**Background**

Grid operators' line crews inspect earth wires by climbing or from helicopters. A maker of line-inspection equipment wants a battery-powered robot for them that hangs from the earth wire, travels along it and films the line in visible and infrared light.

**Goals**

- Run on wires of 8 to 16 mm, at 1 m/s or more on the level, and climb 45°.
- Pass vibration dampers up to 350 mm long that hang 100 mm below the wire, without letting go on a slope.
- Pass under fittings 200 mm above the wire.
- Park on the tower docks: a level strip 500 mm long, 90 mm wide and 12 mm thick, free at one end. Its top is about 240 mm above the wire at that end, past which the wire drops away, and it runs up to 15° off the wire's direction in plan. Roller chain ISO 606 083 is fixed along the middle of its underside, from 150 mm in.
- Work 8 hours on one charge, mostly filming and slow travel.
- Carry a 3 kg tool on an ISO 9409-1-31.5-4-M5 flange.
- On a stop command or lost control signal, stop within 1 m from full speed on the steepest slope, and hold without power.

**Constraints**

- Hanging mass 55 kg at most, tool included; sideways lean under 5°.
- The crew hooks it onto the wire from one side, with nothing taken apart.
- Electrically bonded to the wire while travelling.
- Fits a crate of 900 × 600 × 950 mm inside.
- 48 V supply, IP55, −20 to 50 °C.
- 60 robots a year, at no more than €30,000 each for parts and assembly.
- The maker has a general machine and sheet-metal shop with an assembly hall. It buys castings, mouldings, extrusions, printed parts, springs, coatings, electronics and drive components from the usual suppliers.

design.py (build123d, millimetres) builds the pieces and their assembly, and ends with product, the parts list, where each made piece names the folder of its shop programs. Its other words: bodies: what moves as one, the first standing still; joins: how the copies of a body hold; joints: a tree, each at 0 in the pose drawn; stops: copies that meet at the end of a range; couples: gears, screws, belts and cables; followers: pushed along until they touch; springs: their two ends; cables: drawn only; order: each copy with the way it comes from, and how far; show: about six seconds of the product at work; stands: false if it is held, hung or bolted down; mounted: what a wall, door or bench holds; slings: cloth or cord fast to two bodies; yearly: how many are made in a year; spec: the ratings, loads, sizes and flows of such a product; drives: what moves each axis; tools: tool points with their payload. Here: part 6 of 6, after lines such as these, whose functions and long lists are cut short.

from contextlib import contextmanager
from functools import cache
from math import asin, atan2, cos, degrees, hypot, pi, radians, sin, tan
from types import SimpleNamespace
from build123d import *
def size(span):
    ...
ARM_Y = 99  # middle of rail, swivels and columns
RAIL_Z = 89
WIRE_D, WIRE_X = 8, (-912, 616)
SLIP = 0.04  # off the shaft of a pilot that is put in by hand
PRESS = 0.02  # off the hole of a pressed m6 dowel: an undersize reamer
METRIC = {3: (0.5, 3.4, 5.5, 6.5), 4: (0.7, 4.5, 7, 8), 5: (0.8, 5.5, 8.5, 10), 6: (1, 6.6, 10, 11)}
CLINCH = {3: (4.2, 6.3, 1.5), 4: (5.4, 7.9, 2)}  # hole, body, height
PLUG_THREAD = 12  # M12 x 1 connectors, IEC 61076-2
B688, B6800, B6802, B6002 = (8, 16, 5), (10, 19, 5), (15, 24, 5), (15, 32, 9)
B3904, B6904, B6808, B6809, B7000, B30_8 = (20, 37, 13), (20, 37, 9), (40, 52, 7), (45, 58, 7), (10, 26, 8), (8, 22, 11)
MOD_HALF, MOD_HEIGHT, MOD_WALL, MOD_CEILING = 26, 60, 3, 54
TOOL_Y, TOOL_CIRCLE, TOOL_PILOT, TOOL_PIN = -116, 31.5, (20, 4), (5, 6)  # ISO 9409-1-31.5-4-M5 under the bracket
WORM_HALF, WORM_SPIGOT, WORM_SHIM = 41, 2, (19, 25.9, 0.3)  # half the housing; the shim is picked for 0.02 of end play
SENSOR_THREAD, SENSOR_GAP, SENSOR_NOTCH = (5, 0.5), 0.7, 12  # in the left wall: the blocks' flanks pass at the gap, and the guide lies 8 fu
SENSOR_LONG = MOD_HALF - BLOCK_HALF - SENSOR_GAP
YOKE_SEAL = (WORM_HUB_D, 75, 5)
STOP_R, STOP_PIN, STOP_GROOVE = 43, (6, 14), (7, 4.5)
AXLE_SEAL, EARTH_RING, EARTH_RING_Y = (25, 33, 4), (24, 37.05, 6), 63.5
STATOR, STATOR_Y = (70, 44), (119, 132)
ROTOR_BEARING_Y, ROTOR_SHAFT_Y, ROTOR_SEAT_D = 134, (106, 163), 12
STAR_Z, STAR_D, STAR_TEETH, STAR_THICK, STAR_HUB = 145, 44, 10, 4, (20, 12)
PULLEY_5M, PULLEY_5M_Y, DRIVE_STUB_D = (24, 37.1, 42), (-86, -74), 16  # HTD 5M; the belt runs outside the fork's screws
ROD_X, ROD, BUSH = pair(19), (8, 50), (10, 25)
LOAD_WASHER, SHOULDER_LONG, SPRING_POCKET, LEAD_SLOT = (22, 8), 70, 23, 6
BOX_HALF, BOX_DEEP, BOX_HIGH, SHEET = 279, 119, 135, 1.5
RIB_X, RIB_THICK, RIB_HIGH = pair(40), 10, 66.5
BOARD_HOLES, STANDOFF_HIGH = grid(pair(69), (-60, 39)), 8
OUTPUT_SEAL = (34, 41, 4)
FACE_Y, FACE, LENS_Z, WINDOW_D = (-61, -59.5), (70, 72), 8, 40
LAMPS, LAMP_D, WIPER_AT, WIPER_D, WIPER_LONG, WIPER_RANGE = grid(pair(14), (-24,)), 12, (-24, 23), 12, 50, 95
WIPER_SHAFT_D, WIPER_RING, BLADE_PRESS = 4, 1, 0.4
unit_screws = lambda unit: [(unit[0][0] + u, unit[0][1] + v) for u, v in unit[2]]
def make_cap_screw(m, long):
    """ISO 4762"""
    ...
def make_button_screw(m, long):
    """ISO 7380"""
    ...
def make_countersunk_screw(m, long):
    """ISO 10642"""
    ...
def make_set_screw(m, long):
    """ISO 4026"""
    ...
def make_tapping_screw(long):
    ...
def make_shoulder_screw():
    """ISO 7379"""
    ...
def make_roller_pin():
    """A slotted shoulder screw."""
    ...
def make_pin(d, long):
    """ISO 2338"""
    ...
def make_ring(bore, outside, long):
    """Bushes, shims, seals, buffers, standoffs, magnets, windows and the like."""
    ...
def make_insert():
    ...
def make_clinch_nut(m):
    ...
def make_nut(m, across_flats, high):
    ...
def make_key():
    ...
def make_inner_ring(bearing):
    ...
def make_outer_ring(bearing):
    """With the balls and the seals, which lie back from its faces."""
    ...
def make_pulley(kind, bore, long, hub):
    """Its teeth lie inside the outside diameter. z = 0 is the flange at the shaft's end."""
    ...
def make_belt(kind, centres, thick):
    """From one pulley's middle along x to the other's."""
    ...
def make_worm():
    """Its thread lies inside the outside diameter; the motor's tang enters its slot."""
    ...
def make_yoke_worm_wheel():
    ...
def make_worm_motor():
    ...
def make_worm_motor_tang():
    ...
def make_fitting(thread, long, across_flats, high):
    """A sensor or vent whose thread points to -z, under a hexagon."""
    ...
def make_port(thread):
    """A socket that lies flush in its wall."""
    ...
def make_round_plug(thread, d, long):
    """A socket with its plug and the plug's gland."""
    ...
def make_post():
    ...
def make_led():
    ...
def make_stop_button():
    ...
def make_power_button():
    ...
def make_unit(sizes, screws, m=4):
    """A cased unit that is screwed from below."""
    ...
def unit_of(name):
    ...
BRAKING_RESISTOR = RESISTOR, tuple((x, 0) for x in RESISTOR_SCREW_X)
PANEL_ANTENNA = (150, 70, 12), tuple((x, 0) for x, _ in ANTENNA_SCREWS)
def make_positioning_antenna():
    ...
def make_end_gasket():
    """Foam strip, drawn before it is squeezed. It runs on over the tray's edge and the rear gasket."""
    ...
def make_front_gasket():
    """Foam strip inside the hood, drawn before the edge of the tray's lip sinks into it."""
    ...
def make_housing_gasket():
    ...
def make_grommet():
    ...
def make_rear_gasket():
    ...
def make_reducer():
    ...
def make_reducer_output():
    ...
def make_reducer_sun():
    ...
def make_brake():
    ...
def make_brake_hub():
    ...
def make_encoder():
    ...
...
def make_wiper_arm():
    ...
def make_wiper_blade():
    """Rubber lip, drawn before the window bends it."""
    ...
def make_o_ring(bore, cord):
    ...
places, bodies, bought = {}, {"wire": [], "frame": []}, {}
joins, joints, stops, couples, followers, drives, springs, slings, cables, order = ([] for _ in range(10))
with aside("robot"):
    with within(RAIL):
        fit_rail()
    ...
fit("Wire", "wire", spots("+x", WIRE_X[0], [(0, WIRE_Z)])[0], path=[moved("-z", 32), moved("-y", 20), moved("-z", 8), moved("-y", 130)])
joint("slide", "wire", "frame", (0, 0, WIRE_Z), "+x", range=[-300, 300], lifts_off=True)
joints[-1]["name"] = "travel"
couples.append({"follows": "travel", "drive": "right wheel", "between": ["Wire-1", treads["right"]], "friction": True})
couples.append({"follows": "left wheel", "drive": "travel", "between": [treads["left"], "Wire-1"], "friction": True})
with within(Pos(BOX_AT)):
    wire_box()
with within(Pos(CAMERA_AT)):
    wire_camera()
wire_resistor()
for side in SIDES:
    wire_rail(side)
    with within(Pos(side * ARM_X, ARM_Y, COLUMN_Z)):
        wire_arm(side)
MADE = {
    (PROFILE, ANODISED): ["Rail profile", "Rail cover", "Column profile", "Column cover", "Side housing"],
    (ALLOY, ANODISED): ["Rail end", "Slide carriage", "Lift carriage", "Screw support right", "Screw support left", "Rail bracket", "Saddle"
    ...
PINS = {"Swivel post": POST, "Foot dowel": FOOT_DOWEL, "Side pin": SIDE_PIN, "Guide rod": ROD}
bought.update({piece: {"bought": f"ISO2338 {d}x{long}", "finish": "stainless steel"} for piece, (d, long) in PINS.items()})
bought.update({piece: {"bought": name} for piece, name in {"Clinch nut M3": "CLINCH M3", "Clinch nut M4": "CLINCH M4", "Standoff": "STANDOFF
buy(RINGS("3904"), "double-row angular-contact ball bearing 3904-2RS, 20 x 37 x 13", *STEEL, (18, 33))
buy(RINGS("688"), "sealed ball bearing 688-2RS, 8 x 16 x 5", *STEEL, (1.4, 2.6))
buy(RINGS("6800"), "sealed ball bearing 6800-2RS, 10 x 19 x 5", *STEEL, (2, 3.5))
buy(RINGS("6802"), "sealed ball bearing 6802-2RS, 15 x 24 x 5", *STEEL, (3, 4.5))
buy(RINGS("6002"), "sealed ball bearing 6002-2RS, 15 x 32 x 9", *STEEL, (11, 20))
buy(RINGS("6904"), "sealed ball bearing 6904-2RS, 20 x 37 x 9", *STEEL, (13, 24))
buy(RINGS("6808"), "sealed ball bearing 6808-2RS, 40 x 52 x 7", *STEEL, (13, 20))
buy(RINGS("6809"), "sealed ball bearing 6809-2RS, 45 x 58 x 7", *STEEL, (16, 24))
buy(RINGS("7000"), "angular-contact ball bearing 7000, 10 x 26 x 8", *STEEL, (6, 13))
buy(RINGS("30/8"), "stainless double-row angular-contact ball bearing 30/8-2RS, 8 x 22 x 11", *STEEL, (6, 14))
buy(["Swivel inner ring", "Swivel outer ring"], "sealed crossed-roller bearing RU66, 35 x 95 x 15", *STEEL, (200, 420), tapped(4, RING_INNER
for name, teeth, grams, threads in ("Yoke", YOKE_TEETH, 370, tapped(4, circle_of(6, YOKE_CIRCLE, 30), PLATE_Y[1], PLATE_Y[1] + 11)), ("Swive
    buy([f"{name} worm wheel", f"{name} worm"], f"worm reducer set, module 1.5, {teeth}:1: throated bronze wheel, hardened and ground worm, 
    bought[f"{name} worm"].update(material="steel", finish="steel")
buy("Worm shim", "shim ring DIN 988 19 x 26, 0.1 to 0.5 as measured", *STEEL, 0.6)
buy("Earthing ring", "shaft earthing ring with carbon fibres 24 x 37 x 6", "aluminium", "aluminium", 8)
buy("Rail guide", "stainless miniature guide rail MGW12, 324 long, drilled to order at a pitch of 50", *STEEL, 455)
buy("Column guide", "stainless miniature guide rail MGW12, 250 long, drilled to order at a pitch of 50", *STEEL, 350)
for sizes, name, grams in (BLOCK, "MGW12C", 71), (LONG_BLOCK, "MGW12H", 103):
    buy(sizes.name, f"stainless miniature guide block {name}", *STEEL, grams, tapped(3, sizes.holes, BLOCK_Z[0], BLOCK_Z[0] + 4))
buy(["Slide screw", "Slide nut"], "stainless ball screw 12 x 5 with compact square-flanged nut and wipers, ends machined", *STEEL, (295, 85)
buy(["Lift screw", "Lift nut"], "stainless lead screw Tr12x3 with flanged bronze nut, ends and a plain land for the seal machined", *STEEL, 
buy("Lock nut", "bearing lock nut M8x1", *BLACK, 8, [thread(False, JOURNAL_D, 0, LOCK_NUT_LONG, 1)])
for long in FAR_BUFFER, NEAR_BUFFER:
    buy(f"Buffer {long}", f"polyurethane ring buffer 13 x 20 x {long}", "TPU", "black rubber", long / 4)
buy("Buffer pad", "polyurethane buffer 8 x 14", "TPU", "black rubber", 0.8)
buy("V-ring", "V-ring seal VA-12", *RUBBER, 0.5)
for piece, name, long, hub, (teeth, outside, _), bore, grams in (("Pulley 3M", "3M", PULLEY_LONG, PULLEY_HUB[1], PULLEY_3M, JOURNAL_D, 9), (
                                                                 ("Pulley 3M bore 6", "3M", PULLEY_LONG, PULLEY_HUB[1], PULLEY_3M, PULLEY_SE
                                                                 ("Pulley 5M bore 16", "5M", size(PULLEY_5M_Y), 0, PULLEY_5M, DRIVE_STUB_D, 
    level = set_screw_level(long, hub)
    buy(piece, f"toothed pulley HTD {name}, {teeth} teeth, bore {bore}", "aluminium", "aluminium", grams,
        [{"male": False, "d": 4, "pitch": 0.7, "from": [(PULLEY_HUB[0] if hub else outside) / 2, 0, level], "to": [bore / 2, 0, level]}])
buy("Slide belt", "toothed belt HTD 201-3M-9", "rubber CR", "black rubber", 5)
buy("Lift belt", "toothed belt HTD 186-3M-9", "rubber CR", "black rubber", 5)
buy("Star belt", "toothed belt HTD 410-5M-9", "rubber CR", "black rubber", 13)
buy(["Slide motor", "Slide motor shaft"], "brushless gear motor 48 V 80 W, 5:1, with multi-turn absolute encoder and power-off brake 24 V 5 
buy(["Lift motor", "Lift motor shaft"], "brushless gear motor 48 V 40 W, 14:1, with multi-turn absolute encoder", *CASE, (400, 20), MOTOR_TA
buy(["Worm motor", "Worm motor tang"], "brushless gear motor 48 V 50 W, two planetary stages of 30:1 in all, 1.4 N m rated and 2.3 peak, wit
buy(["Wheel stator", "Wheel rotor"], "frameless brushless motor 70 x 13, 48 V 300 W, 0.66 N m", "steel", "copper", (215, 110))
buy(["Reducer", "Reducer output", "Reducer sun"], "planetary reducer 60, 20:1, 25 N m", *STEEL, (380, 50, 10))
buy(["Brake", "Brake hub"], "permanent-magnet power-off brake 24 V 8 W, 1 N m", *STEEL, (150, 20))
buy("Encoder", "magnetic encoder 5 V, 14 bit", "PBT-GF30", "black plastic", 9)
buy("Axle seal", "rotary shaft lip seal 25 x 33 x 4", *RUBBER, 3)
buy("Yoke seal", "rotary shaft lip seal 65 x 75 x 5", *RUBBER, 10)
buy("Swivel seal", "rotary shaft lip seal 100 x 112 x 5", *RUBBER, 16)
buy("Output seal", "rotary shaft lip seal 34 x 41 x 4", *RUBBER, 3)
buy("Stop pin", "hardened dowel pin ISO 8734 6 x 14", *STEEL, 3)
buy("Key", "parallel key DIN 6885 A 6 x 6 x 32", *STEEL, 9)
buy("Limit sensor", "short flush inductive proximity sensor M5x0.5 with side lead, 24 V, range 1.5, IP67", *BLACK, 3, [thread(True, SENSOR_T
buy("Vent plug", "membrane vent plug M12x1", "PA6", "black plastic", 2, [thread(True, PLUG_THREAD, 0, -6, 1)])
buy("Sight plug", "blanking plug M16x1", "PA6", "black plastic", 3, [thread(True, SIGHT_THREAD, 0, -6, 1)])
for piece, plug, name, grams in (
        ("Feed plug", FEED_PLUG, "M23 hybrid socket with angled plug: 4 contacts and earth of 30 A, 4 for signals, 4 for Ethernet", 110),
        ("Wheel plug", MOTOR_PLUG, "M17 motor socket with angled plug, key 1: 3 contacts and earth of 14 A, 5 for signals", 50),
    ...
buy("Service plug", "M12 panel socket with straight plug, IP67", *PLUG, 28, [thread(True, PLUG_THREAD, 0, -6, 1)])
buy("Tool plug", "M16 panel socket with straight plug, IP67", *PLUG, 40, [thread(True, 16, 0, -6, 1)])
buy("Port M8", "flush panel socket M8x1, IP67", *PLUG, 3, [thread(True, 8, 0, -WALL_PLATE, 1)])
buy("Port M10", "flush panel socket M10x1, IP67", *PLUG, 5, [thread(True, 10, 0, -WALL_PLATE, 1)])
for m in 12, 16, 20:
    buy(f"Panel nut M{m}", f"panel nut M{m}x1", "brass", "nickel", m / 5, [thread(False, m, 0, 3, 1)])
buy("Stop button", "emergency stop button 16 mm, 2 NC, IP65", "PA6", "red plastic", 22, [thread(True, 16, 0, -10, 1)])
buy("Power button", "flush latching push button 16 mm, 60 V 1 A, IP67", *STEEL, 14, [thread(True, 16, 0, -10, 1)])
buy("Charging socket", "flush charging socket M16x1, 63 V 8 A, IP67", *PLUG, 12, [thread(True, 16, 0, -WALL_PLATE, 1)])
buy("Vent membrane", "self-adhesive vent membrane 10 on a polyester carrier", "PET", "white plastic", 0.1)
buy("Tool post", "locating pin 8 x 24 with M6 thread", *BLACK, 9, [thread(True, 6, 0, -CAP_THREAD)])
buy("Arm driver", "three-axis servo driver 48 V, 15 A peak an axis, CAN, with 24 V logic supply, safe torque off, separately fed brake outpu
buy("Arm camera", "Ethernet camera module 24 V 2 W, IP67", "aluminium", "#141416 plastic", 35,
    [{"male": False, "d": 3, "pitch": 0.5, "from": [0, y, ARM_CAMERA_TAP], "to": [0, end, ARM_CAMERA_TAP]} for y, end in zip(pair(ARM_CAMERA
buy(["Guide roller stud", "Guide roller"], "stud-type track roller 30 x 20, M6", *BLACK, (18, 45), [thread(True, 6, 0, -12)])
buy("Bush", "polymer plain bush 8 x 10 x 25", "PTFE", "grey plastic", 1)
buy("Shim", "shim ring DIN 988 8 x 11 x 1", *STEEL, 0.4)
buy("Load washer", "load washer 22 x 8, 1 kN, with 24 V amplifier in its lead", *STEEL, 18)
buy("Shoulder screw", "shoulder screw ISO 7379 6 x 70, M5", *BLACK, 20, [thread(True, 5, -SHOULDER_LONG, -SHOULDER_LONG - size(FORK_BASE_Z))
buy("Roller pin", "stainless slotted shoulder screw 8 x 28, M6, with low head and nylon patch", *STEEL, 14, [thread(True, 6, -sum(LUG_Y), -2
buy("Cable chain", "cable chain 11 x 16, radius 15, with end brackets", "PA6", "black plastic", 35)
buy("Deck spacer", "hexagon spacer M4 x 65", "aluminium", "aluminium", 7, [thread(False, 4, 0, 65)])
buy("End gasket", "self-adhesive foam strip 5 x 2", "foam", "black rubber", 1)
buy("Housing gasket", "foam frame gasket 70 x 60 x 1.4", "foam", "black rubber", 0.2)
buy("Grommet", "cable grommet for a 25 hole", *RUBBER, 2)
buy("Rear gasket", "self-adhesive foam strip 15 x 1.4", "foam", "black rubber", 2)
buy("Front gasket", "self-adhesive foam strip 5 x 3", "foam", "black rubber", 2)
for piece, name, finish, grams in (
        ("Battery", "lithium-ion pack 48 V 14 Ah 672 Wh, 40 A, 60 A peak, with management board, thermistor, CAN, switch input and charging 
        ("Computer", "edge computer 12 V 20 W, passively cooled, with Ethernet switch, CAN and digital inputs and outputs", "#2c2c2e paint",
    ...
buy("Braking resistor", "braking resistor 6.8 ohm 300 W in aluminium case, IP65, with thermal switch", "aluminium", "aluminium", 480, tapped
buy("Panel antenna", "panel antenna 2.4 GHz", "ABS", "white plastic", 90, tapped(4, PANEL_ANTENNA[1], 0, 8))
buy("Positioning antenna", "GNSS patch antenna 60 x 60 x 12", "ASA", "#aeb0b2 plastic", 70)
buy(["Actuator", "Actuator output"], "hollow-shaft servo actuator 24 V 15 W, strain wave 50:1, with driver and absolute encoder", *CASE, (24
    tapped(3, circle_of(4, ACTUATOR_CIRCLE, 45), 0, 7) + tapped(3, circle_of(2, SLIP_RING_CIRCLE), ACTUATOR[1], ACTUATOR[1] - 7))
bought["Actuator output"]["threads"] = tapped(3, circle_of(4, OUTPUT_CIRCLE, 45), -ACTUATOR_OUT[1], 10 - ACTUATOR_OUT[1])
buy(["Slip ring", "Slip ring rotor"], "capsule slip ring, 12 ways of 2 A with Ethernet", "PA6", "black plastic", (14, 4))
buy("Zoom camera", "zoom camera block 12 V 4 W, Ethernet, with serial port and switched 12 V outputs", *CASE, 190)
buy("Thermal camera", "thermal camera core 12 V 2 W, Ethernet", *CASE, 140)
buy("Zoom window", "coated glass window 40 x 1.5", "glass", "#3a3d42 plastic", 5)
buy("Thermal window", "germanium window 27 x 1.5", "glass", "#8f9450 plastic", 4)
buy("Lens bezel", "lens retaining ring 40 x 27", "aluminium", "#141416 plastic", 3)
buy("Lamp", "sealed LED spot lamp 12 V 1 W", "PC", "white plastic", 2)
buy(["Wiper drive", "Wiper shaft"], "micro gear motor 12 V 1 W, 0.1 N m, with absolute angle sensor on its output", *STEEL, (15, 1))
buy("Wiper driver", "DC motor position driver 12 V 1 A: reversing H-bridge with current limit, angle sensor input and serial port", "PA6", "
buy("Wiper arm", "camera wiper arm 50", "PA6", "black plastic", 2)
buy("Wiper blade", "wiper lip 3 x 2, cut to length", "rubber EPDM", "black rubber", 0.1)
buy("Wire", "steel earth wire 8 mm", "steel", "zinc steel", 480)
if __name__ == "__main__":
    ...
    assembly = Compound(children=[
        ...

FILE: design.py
        *[at * make_ring(ROD[0] + 0.05, BUSH[0] + 2 * PRESS, BUSH[1]) for at in places["Bush"]],  # Bush
        *[at * make_ring(METRIC[6][1], *LOAD_WASHER) for at in places["Load washer"]],  # Load washer
        *[at * make_pin(*PINS["Guide rod"]) for at in places["Guide rod"]],  # Guide rod
        *[at * make_ring(B688[0] + 0.1, 11, 1) for at in places["Shim"]],  # Shim
        *[at * make_roller_pin() for at in places["Roller pin"]],  # Roller pin
        *[at * make_shoulder_screw() for at in places["Shoulder screw"]],  # Shoulder screw
        *[at * make_tapping_screw(9.5) for at in places["Tapping screw 9.5"]],  # Tapping screw 9.5
        *[at * make_cable_chain() for at in places["Cable chain"]],  # Cable chain
        *[at * make_inner_ring(B6809) for at in places["Bearing 6809 inner"]],  # Bearing 6809 inner
        *[at * make_outer_ring(B6809) for at in places["Bearing 6809 outer"]],  # Bearing 6809 outer
        *[at * make_ring(*AXLE_SEAL) for at in places["Axle seal"]],  # Axle seal
        *[at * make_inner_ring(B3904) for at in places["Bearing 3904 inner"]],  # Bearing 3904 inner
        *[at * make_outer_ring(B3904) for at in places["Bearing 3904 outer"]],  # Bearing 3904 outer
        *[at * make_ring(*EARTH_RING) for at in places["Earthing ring"]],  # Earthing ring
        *[at * make_inner_ring(B6904) for at in places["Bearing 6904 inner"]],  # Bearing 6904 inner
        *[at * make_outer_ring(B6904) for at in places["Bearing 6904 outer"]],  # Bearing 6904 outer
        *[at * make_ring(*YOKE_SEAL) for at in places["Yoke seal"]],  # Yoke seal
        *[at * make_reducer() for at in places["Reducer"]],  # Reducer
        *[at * make_reducer_output() for at in places["Reducer output"]],  # Reducer output
        *[at * make_reducer_sun() for at in places["Reducer sun"]],  # Reducer sun
        *[at * make_ring(STATOR[1], STATOR[0] - SLIP, size(STATOR_Y)) for at in places["Wheel stator"]],  # Wheel stator
        *[at * make_ring(ROTOR_SEAT_D, STATOR[1] - 1, size(STATOR_Y)) for at in places["Wheel rotor"]],  # Wheel rotor
        *[at * make_brake() for at in places["Brake"]],  # Brake
        *[at * make_brake_hub() for at in places["Brake hub"]],  # Brake hub
        *[at * make_encoder() for at in places["Encoder"]],  # Encoder
        *[at * make_inner_ring(B7000) for at in places["Bearing 7000 inner"]],  # Bearing 7000 inner
        *[at * make_outer_ring(B7000) for at in places["Bearing 7000 outer"]],  # Bearing 7000 outer
        *[at * make_yoke_worm_wheel() for at in places["Yoke worm wheel"]],  # Yoke worm wheel
        *[at * make_worm() for at in places["Yoke worm"]],  # Yoke worm
        *[at * make_ring(*WORM_SHIM) for at in places["Worm shim"]],  # Worm shim
        *[at * make_worm_motor() for at in places["Worm motor"]],  # Worm motor
        *[at * make_worm_motor_tang() for at in places["Worm motor tang"]],  # Worm motor tang
        *[at * make_arm_camera() for at in places["Arm camera"]],  # Arm camera
        *[at * make_pin(*STOP_PIN) for at in places["Stop pin"]],  # Stop pin
        *[at * make_key() for at in places["Key"]],  # Key
        *[at * make_inner_ring(B6808) for at in places["Bearing 6808 inner"]],  # Bearing 6808 inner
        *[at * make_outer_ring(B6808) for at in places["Bearing 6808 outer"]],  # Bearing 6808 outer
        *[at * make_inner_ring(B6800) for at in places["Bearing 6800 inner"]],  # Bearing 6800 inner
        *[at * make_outer_ring(B6800) for at in places["Bearing 6800 outer"]],  # Bearing 6800 outer
        *[at * make_pin(*PINS["Side pin"]) for at in places["Side pin"]],  # Side pin
        *[at * make_inner_ring(B6002) for at in places["Bearing 6002 inner"]],  # Bearing 6002 inner
        *[at * make_outer_ring(B6002) for at in places["Bearing 6002 outer"]],  # Bearing 6002 outer
        *[at * make_pulley(PULLEY_5M, B6800[0], size(PULLEY_5M_Y), 0) for at in places["Pulley 5M bore 10"]],  # Pulley 5M bore 10
        *[at * make_pulley(PULLEY_5M, DRIVE_STUB_D, size(PULLEY_5M_Y), 0) for at in places["Pulley 5M bore 16"]],  # Pulley 5M bore 16
        *[at * make_belt(PULLEY_5M, STAR_Z, 1.8) for at in places["Star belt"]],  # Star belt
        *[at * make_fitting(SENSOR_THREAD[0], SENSOR_LONG, 7, 4) for at in places["Limit sensor"]],  # Limit sensor
        *[at * make_housing_gasket() for at in places["Housing gasket"]],  # Housing gasket
        *[at * make_nut(12, 15, 3) for at in places["Panel nut M12"]],  # Panel nut M12

        *[at * make_nut(16, 19, 3) for at in places["Panel nut M16"]],  # Panel nut M16
        *[at * make_nut(20, 24, 3) for at in places["Panel nut M20"]],  # Panel nut M20
        *[at * make_led() for at in places["Status lamp"]],  # Status lamp
        *[at * make_round_plug(PLUG_THREAD, 17, 54) for at in places["Service plug"]],  # Service plug
        *[at * make_post() for at in places["Tool post"]],  # Tool post
        *[at * make_follower_stud() for at in places["Guide roller stud"]],  # Guide roller stud
        *[at * make_follower_roller() for at in places["Guide roller"]],  # Guide roller
        *[at * make_clinch_nut(4) for at in places["Clinch nut M4"]],  # Clinch nut M4
        *[at * make_end_gasket() for at in places["End gasket"]],  # End gasket
        *[at * make_port(8) for at in places["Port M8"]],  # Port M8
        *[at * make_port(10) for at in places["Port M10"]],  # Port M10
        *[at * make_round_plug(16, 20, 54) for at in places["Tool plug"]],  # Tool plug
        *[at * make_ring(0, 10, 0.3) for at in places["Vent membrane"]],  # Vent membrane
        *[at * make_port(16) for at in places["Charging socket"]],  # Charging socket
        *[at * make_stop_button() for at in places["Stop button"]],  # Stop button
        *[at * make_power_button() for at in places["Power button"]],  # Power button
        *[at * make_unit(*unit_of("Battery")) for at in places["Battery"]],  # Battery
        *[at * make_unit(*unit_of("Computer")) for at in places["Computer"]],  # Computer
        *[at * make_unit(*unit_of("Rail driver")) for at in places["Rail driver"]],  # Rail driver
        *[at * make_unit(*unit_of("Radio")) for at in places["Radio"]],  # Radio
        *[at * make_unit(*unit_of("Brake chopper")) for at in places["Brake chopper"]],  # Brake chopper
        *[at * make_unit(*BRAKING_RESISTOR) for at in places["Braking resistor"]],  # Braking resistor
        *[at * make_nut(4, 7, RIB_HIGH - SHEET) for at in places["Deck spacer"]],  # Deck spacer
        *[at * make_ring(3, CLINCH[3][0], STANDOFF_HIGH) for at in places["Standoff"]],  # Standoff
        *[at * make_unit(*unit_of("Contactor")) for at in places["Contactor"]],  # Contactor
        *[at * make_unit(*unit_of("Inclinometer")) for at in places["Inclinometer"]],  # Inclinometer
        *[at * make_unit(*unit_of("Converter")) for at in places["Converter"]],  # Converter
        *[at * make_unit(*unit_of("Receiver")) for at in places["Receiver"]],  # Receiver
        *[at * make_insert() for at in places["Insert M4"]],  # Insert M4
        *[at * make_actuator() for at in places["Actuator"]],  # Actuator
        *[at * make_actuator_output() for at in places["Actuator output"]],  # Actuator output
        *[at * make_slip_ring() for at in places["Slip ring"]],  # Slip ring
        *[at * make_slip_ring_rotor() for at in places["Slip ring rotor"]],  # Slip ring rotor
        *[at * make_inner_ring(B6802) for at in places["Bearing 6802 inner"]],  # Bearing 6802 inner
        *[at * make_outer_ring(B6802) for at in places["Bearing 6802 outer"]],  # Bearing 6802 outer
        *[at * make_camera_core(1) for at in places["Thermal camera"]],  # Thermal camera
        *[at * make_lens_bezel() for at in places["Lens bezel"]],  # Lens bezel
        *[at * make_ring(0, 26.9, SHEET) for at in places["Thermal window"]],  # Thermal window
        *[at * make_camera_core(-1) for at in places["Zoom camera"]],  # Zoom camera
        *[at * make_wiper_drive() for at in places["Wiper drive"]],  # Wiper drive
        *[at * make_wiper_driver() for at in places["Wiper driver"]],  # Wiper driver
        *[at * make_wiper_shaft() for at in places["Wiper shaft"]],  # Wiper shaft
        *[at * make_o_ring(WIPER_SHAFT_D, WIPER_RING) for at in places["Wiper seal"]],  # Wiper seal
        *[at * make_ring(0, WINDOW_D, SHEET) for at in places["Zoom window"]],  # Zoom window
        *[at * make_ring(0, LAMP_D, 9) for at in places["Lamp"]],  # Lamp
        *[at * make_wiper_arm() for at in places["Wiper arm"]],  # Wiper arm
        *[at * make_wiper_blade() for at in places["Wiper blade"]],  # Wiper blade
        *[at * make_ring(*OUTPUT_SEAL) for at in places["Output seal"]],  # Output seal
        *[at * make_grommet() for at in places["Grommet"]],  # Grommet
        *[at * make_rear_gasket() for at in places["Rear gasket"]],  # Rear gasket
        *[at * make_front_gasket() for at in places["Front gasket"]],  # Front gasket
        *[at * make_clinch_nut(3) for at in places["Clinch nut M3"]],  # Clinch nut M3
        *[at * make_positioning_antenna() for at in places["Positioning antenna"]],  # Positioning antenna
        *[at * make_unit(*PANEL_ANTENNA) for at in places["Panel antenna"]],  # Panel antenna
        *[at * make_ring(0, WIRE_D, size(WIRE_X)) for at in places["Wire"]],  # Wire
        *[at * make_button_screw(3, 10) for at in places["Button screw M3x10 with nylon patch"]],  # Button screw M3x10 with nylon patch
        *[at * make_button_screw(3, 6) for at in places["Button screw M3x6 with nylon patch"]],  # Button screw M3x6 with nylon patch
        *[at * make_button_screw(3, 8) for at in places["Button screw M3x8 with nylon patch"]],  # Button screw M3x8 with nylon patch
        *[at * make_button_screw(4, 8) for at in places["Button screw M4x8 with nylon patch"]],  # Button screw M4x8 with nylon patch
        *[at * make_cap_screw(3, 10) for at in places["Cap screw M3x10 with nylon patch"]],  # Cap screw M3x10 with nylon patch
        *[at * make_cap_screw(3, 12) for at in places["Cap screw M3x12 with nylon patch"]],  # Cap screw M3x12 with nylon patch
        *[at * make_cap_screw(3, 16) for at in places["Cap screw M3x16 with nylon patch"]],  # Cap screw M3x16 with nylon patch
        *[at * make_cap_screw(3, 20) for at in places["Cap screw M3x20 with nylon patch"]],  # Cap screw M3x20 with nylon patch
        *[at * make_cap_screw(3, 30) for at in places["Cap screw M3x30 with nylon patch"]],  # Cap screw M3x30 with nylon patch
        *[at * make_cap_screw(3, 35) for at in places["Cap screw M3x35 with nylon patch"]],  # Cap screw M3x35 with nylon patch
        *[at * make_cap_screw(3, 8) for at in places["Cap screw M3x8 with nylon patch"]],  # Cap screw M3x8 with nylon patch
        *[at * make_cap_screw(4, 10) for at in places["Cap screw M4x10 with nylon patch"]],  # Cap screw M4x10 with nylon patch
        *[at * make_cap_screw(4, 12) for at in places["Cap screw M4x12 with nylon patch"]],  # Cap screw M4x12 with nylon patch
        *[at * make_cap_screw(4, 16) for at in places["Cap screw M4x16 with nylon patch"]],  # Cap screw M4x16 with nylon patch
        *[at * make_cap_screw(4, 20) for at in places["Cap screw M4x20 with nylon patch"]],  # Cap screw M4x20 with nylon patch
        *[at * make_cap_screw(4, 25) for at in places["Cap screw M4x25 with nylon patch"]],  # Cap screw M4x25 with nylon patch
        *[at * make_cap_screw(4, 40) for at in places["Cap screw M4x40 with nylon patch"]],  # Cap screw M4x40 with nylon patch
        *[at * make_cap_screw(4, 50) for at in places["Cap screw M4x50 with nylon patch"]],  # Cap screw M4x50 with nylon patch
        *[at * make_cap_screw(5, 10) for at in places["Cap screw M5x10 with nylon patch"]],  # Cap screw M5x10 with nylon patch
        *[at * make_cap_screw(5, 16) for at in places["Cap screw M5x16 with nylon patch"]],  # Cap screw M5x16 with nylon patch
        *[at * make_cap_screw(5, 20) for at in places["Cap screw M5x20 with nylon patch"]],  # Cap screw M5x20 with nylon patch
        *[at * make_cap_screw(5, 25) for at in places["Cap screw M5x25 with nylon patch"]],  # Cap screw M5x25 with nylon patch
        *[at * make_cap_screw(6, 70) for at in places["Cap screw M6x70 with nylon patch"]],  # Cap screw M6x70 with nylon patch
        *[at * make_countersunk_screw(3, 12) for at in places["Countersunk screw M3x12 with nylon patch"]],  # Countersunk screw M3x12 with nylon patch
        *[at * make_countersunk_screw(3, 16) for at in places["Countersunk screw M3x16 with nylon patch"]],  # Countersunk screw M3x16 with nylon patch
        *[at * make_countersunk_screw(3, 25) for at in places["Countersunk screw M3x25 with nylon patch"]],  # Countersunk screw M3x25 with nylon patch
        *[at * make_countersunk_screw(3, 8) for at in places["Countersunk screw M3x8 with nylon patch"]],  # Countersunk screw M3x8 with nylon patch
        *[at * make_countersunk_screw(4, 12) for at in places["Countersunk screw M4x12 with nylon patch"]],  # Countersunk screw M4x12 with nylon patch
        *[at * make_countersunk_screw(6, 50) for at in places["Countersunk screw M6x50 with nylon patch"]],  # Countersunk screw M6x50 with nylon patch
        *[at * make_set_screw(3, 4) for at in places["Set screw M3x4 with nylon patch"]],  # Set screw M3x4 with nylon patch
        *[at * make_set_screw(4, 4) for at in places["Set screw M4x4 with nylon patch"]],  # Set screw M4x4 with nylon patch
        *[at * make_set_screw(4, 5) for at in places["Set screw M4x5 with nylon patch"]],  # Set screw M4x5 with nylon patch
        *[at * make_set_screw(4, 6) for at in places["Set screw M4x6 with nylon patch"]],  # Set screw M4x6 with nylon patch
        *[at * make_set_screw(4, 8) for at in places["Set screw M4x8 with nylon patch"]],  # Set screw M4x8 with nylon patch
    ])

product = {
    "name": "Two-arm power line inspection robot",
    "yearly": 60,
    "pieces": {**{piece: {"folder": piece.lower().replace(" ", "_"), "material": material, "finish": finish} for (material, finish), pieces in MADE.items() for piece in pieces}, **bought},
    # End walls and housings, front panel, antennas, foot lids, the lifts' bearing keepers, motor housings and caps, worm caps and the camera's shells and covers
    # are bedded on non-setting sealant, and so is each screw and plug that pierces an outer wall
    "bodies": bodies, "joins": joins, "joints": joints, "stops": stops, "couples": couples, "followers": followers,
    "drives": drives, "springs": springs, "slings": slings, "order": order,
    # Supply rails
    #   48 V, 40 A, 60 A peak: battery -> 8 mm cable (2 x 6 mm2) -> power board J1
    #     The power button switches the battery's management board on; the charging socket (8 A) leads to that board too
    #   48 V drive bus, fuse 40 A: J2 -> contactor. It closes once 47 ohm have charged the bus, which the board measures
    #     All drives together take 27 A at their ratings, and 52 A for the seconds of their peaks
    #     J3, J4, fuses 15 A: arm drivers (10 A rated, 18 A peak), 2.5 mm2
    #     J5, fuse 15 A: rail driver (7 A rated, 16 A peak), 1.5 mm2
    #     J6, fuse 10 A: chopper -> resistor plug -> braking resistor (8 A: 460 W for a time, 120 W for good in still air), 1 mm2
    #   48 V, own fuse 5 A ahead of the main one, on after a stop: J7 converter; the board's 5 V;
    #     and J9, the stop button's first contact -> precharge, and the coils of contactor (J8) and relay K1 -> the watchdog's switch
    #   24 V 4 A, 12 V 4 A, 5 V 1 A, isolated, on after a stop: converter -> 4 mm cable -> computer, which shares them out with CAN and Ethernet
    #   24 V release line, 1.2 A, fuse 2 A: converter -> J12 -> J13, the stop button's second contact -> both contacts of K1 in series
    #     -> J14, J15: feed plugs -> arm drivers; J16: rail driver. It alone feeds the four brakes and the drivers' safe-torque-off inputs
    # Each arm: 10 mm hybrid cable (drive bus, 24 V, release line, earth, CAN, Ethernet: the feed plug's 13 contacts) from the box's rear to the foot,
    #   and on as five leads through the foot's lid to the arm driver, which serves
    #   wheel motor (7.3 A rated, 12 A peak; 0.75 mm2), its brake and its encoder (one return for both): 7 mm cable up the duct, and three leads in the motor cap
    #   yoke motor (3 A peak) and its encoder: 5 mm cable up the duct
    #   lift motor (3 A peak) and its encoder: 5 mm cable inside the side housing
    #   from the 24 V: its own logic, status lamp, and by the sensor plug limit sensors, arm camera and, through the chain, load washer
    # Rail driver, with its logic on the 24 V: both slide motors (5 A peak each) with brakes and encoders by 6 mm cables,
    #   and both swivel motors (3 A peak each) with encoders by 5 mm loops, all through the box's rear
    # Computer: radio, positioning receiver, inclinometer, ports, the battery's CAN and the heartbeat to J10; pan actuator; and through the slip ring
    #   tilt actuator and both cameras. The zoom camera feeds the lamps, and feeds and commands the wiper driver -> wiper drive and its angle sensor
    #   The resistor's thermal switch comes to a digital input by the resistor plug's other two contacts and a 3 mm lead. When it opens, or the battery
    #   takes no charge, the descent is slowed to 100 W (0.4 m/s at 45 degrees); if it stays open the robot waits on its brakes
    # The stop button or a lost heartbeat drops the contactor and opens the release line: all bridges of arms and rail are shut off and the brakes fall in,
    #   whatever the rolling wheels feed into the drive bus, and worms and lead screws hold. With the clamps on, the robot stops from 1.2 m/s down 45 degrees
    #   in 0.2 m. Computer, radio, all sensors and encoders, and the camera with its pan, tilt and wiper stay on.
    # Bond to the wire: tread -> bare seats of hub and axle -> earthing ring -> spindle -> earth cores of wheel cable and feed -> box
    "cables": cables,
    "tools": [{"on": "Rail bracket-1", "at": [0, ARM_Y + TOOL_Y, RAIL_Z + MOD_HEIGHT], "payload_kg": 3}],
    "stands": False, "mounted": ["Wire-1"],
    "show": [
        {"move": {"right wheel": 200, "pan": 40, "tilt": 25}, "seconds": 1.3},
        {"move": {"right arm": 12, "left arm": 12}, "seconds": 0.9},
        {"move": {"right arm": 0, "left arm": 0}, "seconds": 0.9},
        {"move": {"right slide": 120, "left slide": 120, "right yoke": 80, "left yoke": -80}, "seconds": 1.4},
        {"move": {"right lift": 45, "left lift": 45, "pan": -50, "tilt": -35, "wiper": 90}, "seconds": 1.2},
        {"move": {"right wheel": -100, "wiper": 0}, "seconds": 1.3},
    ],
    "spec": {"grams": 43000, "volts": 48, "run_hours": 8, "ip": 55, "use": "outdoor", "celsius": [-20, 50]},
}
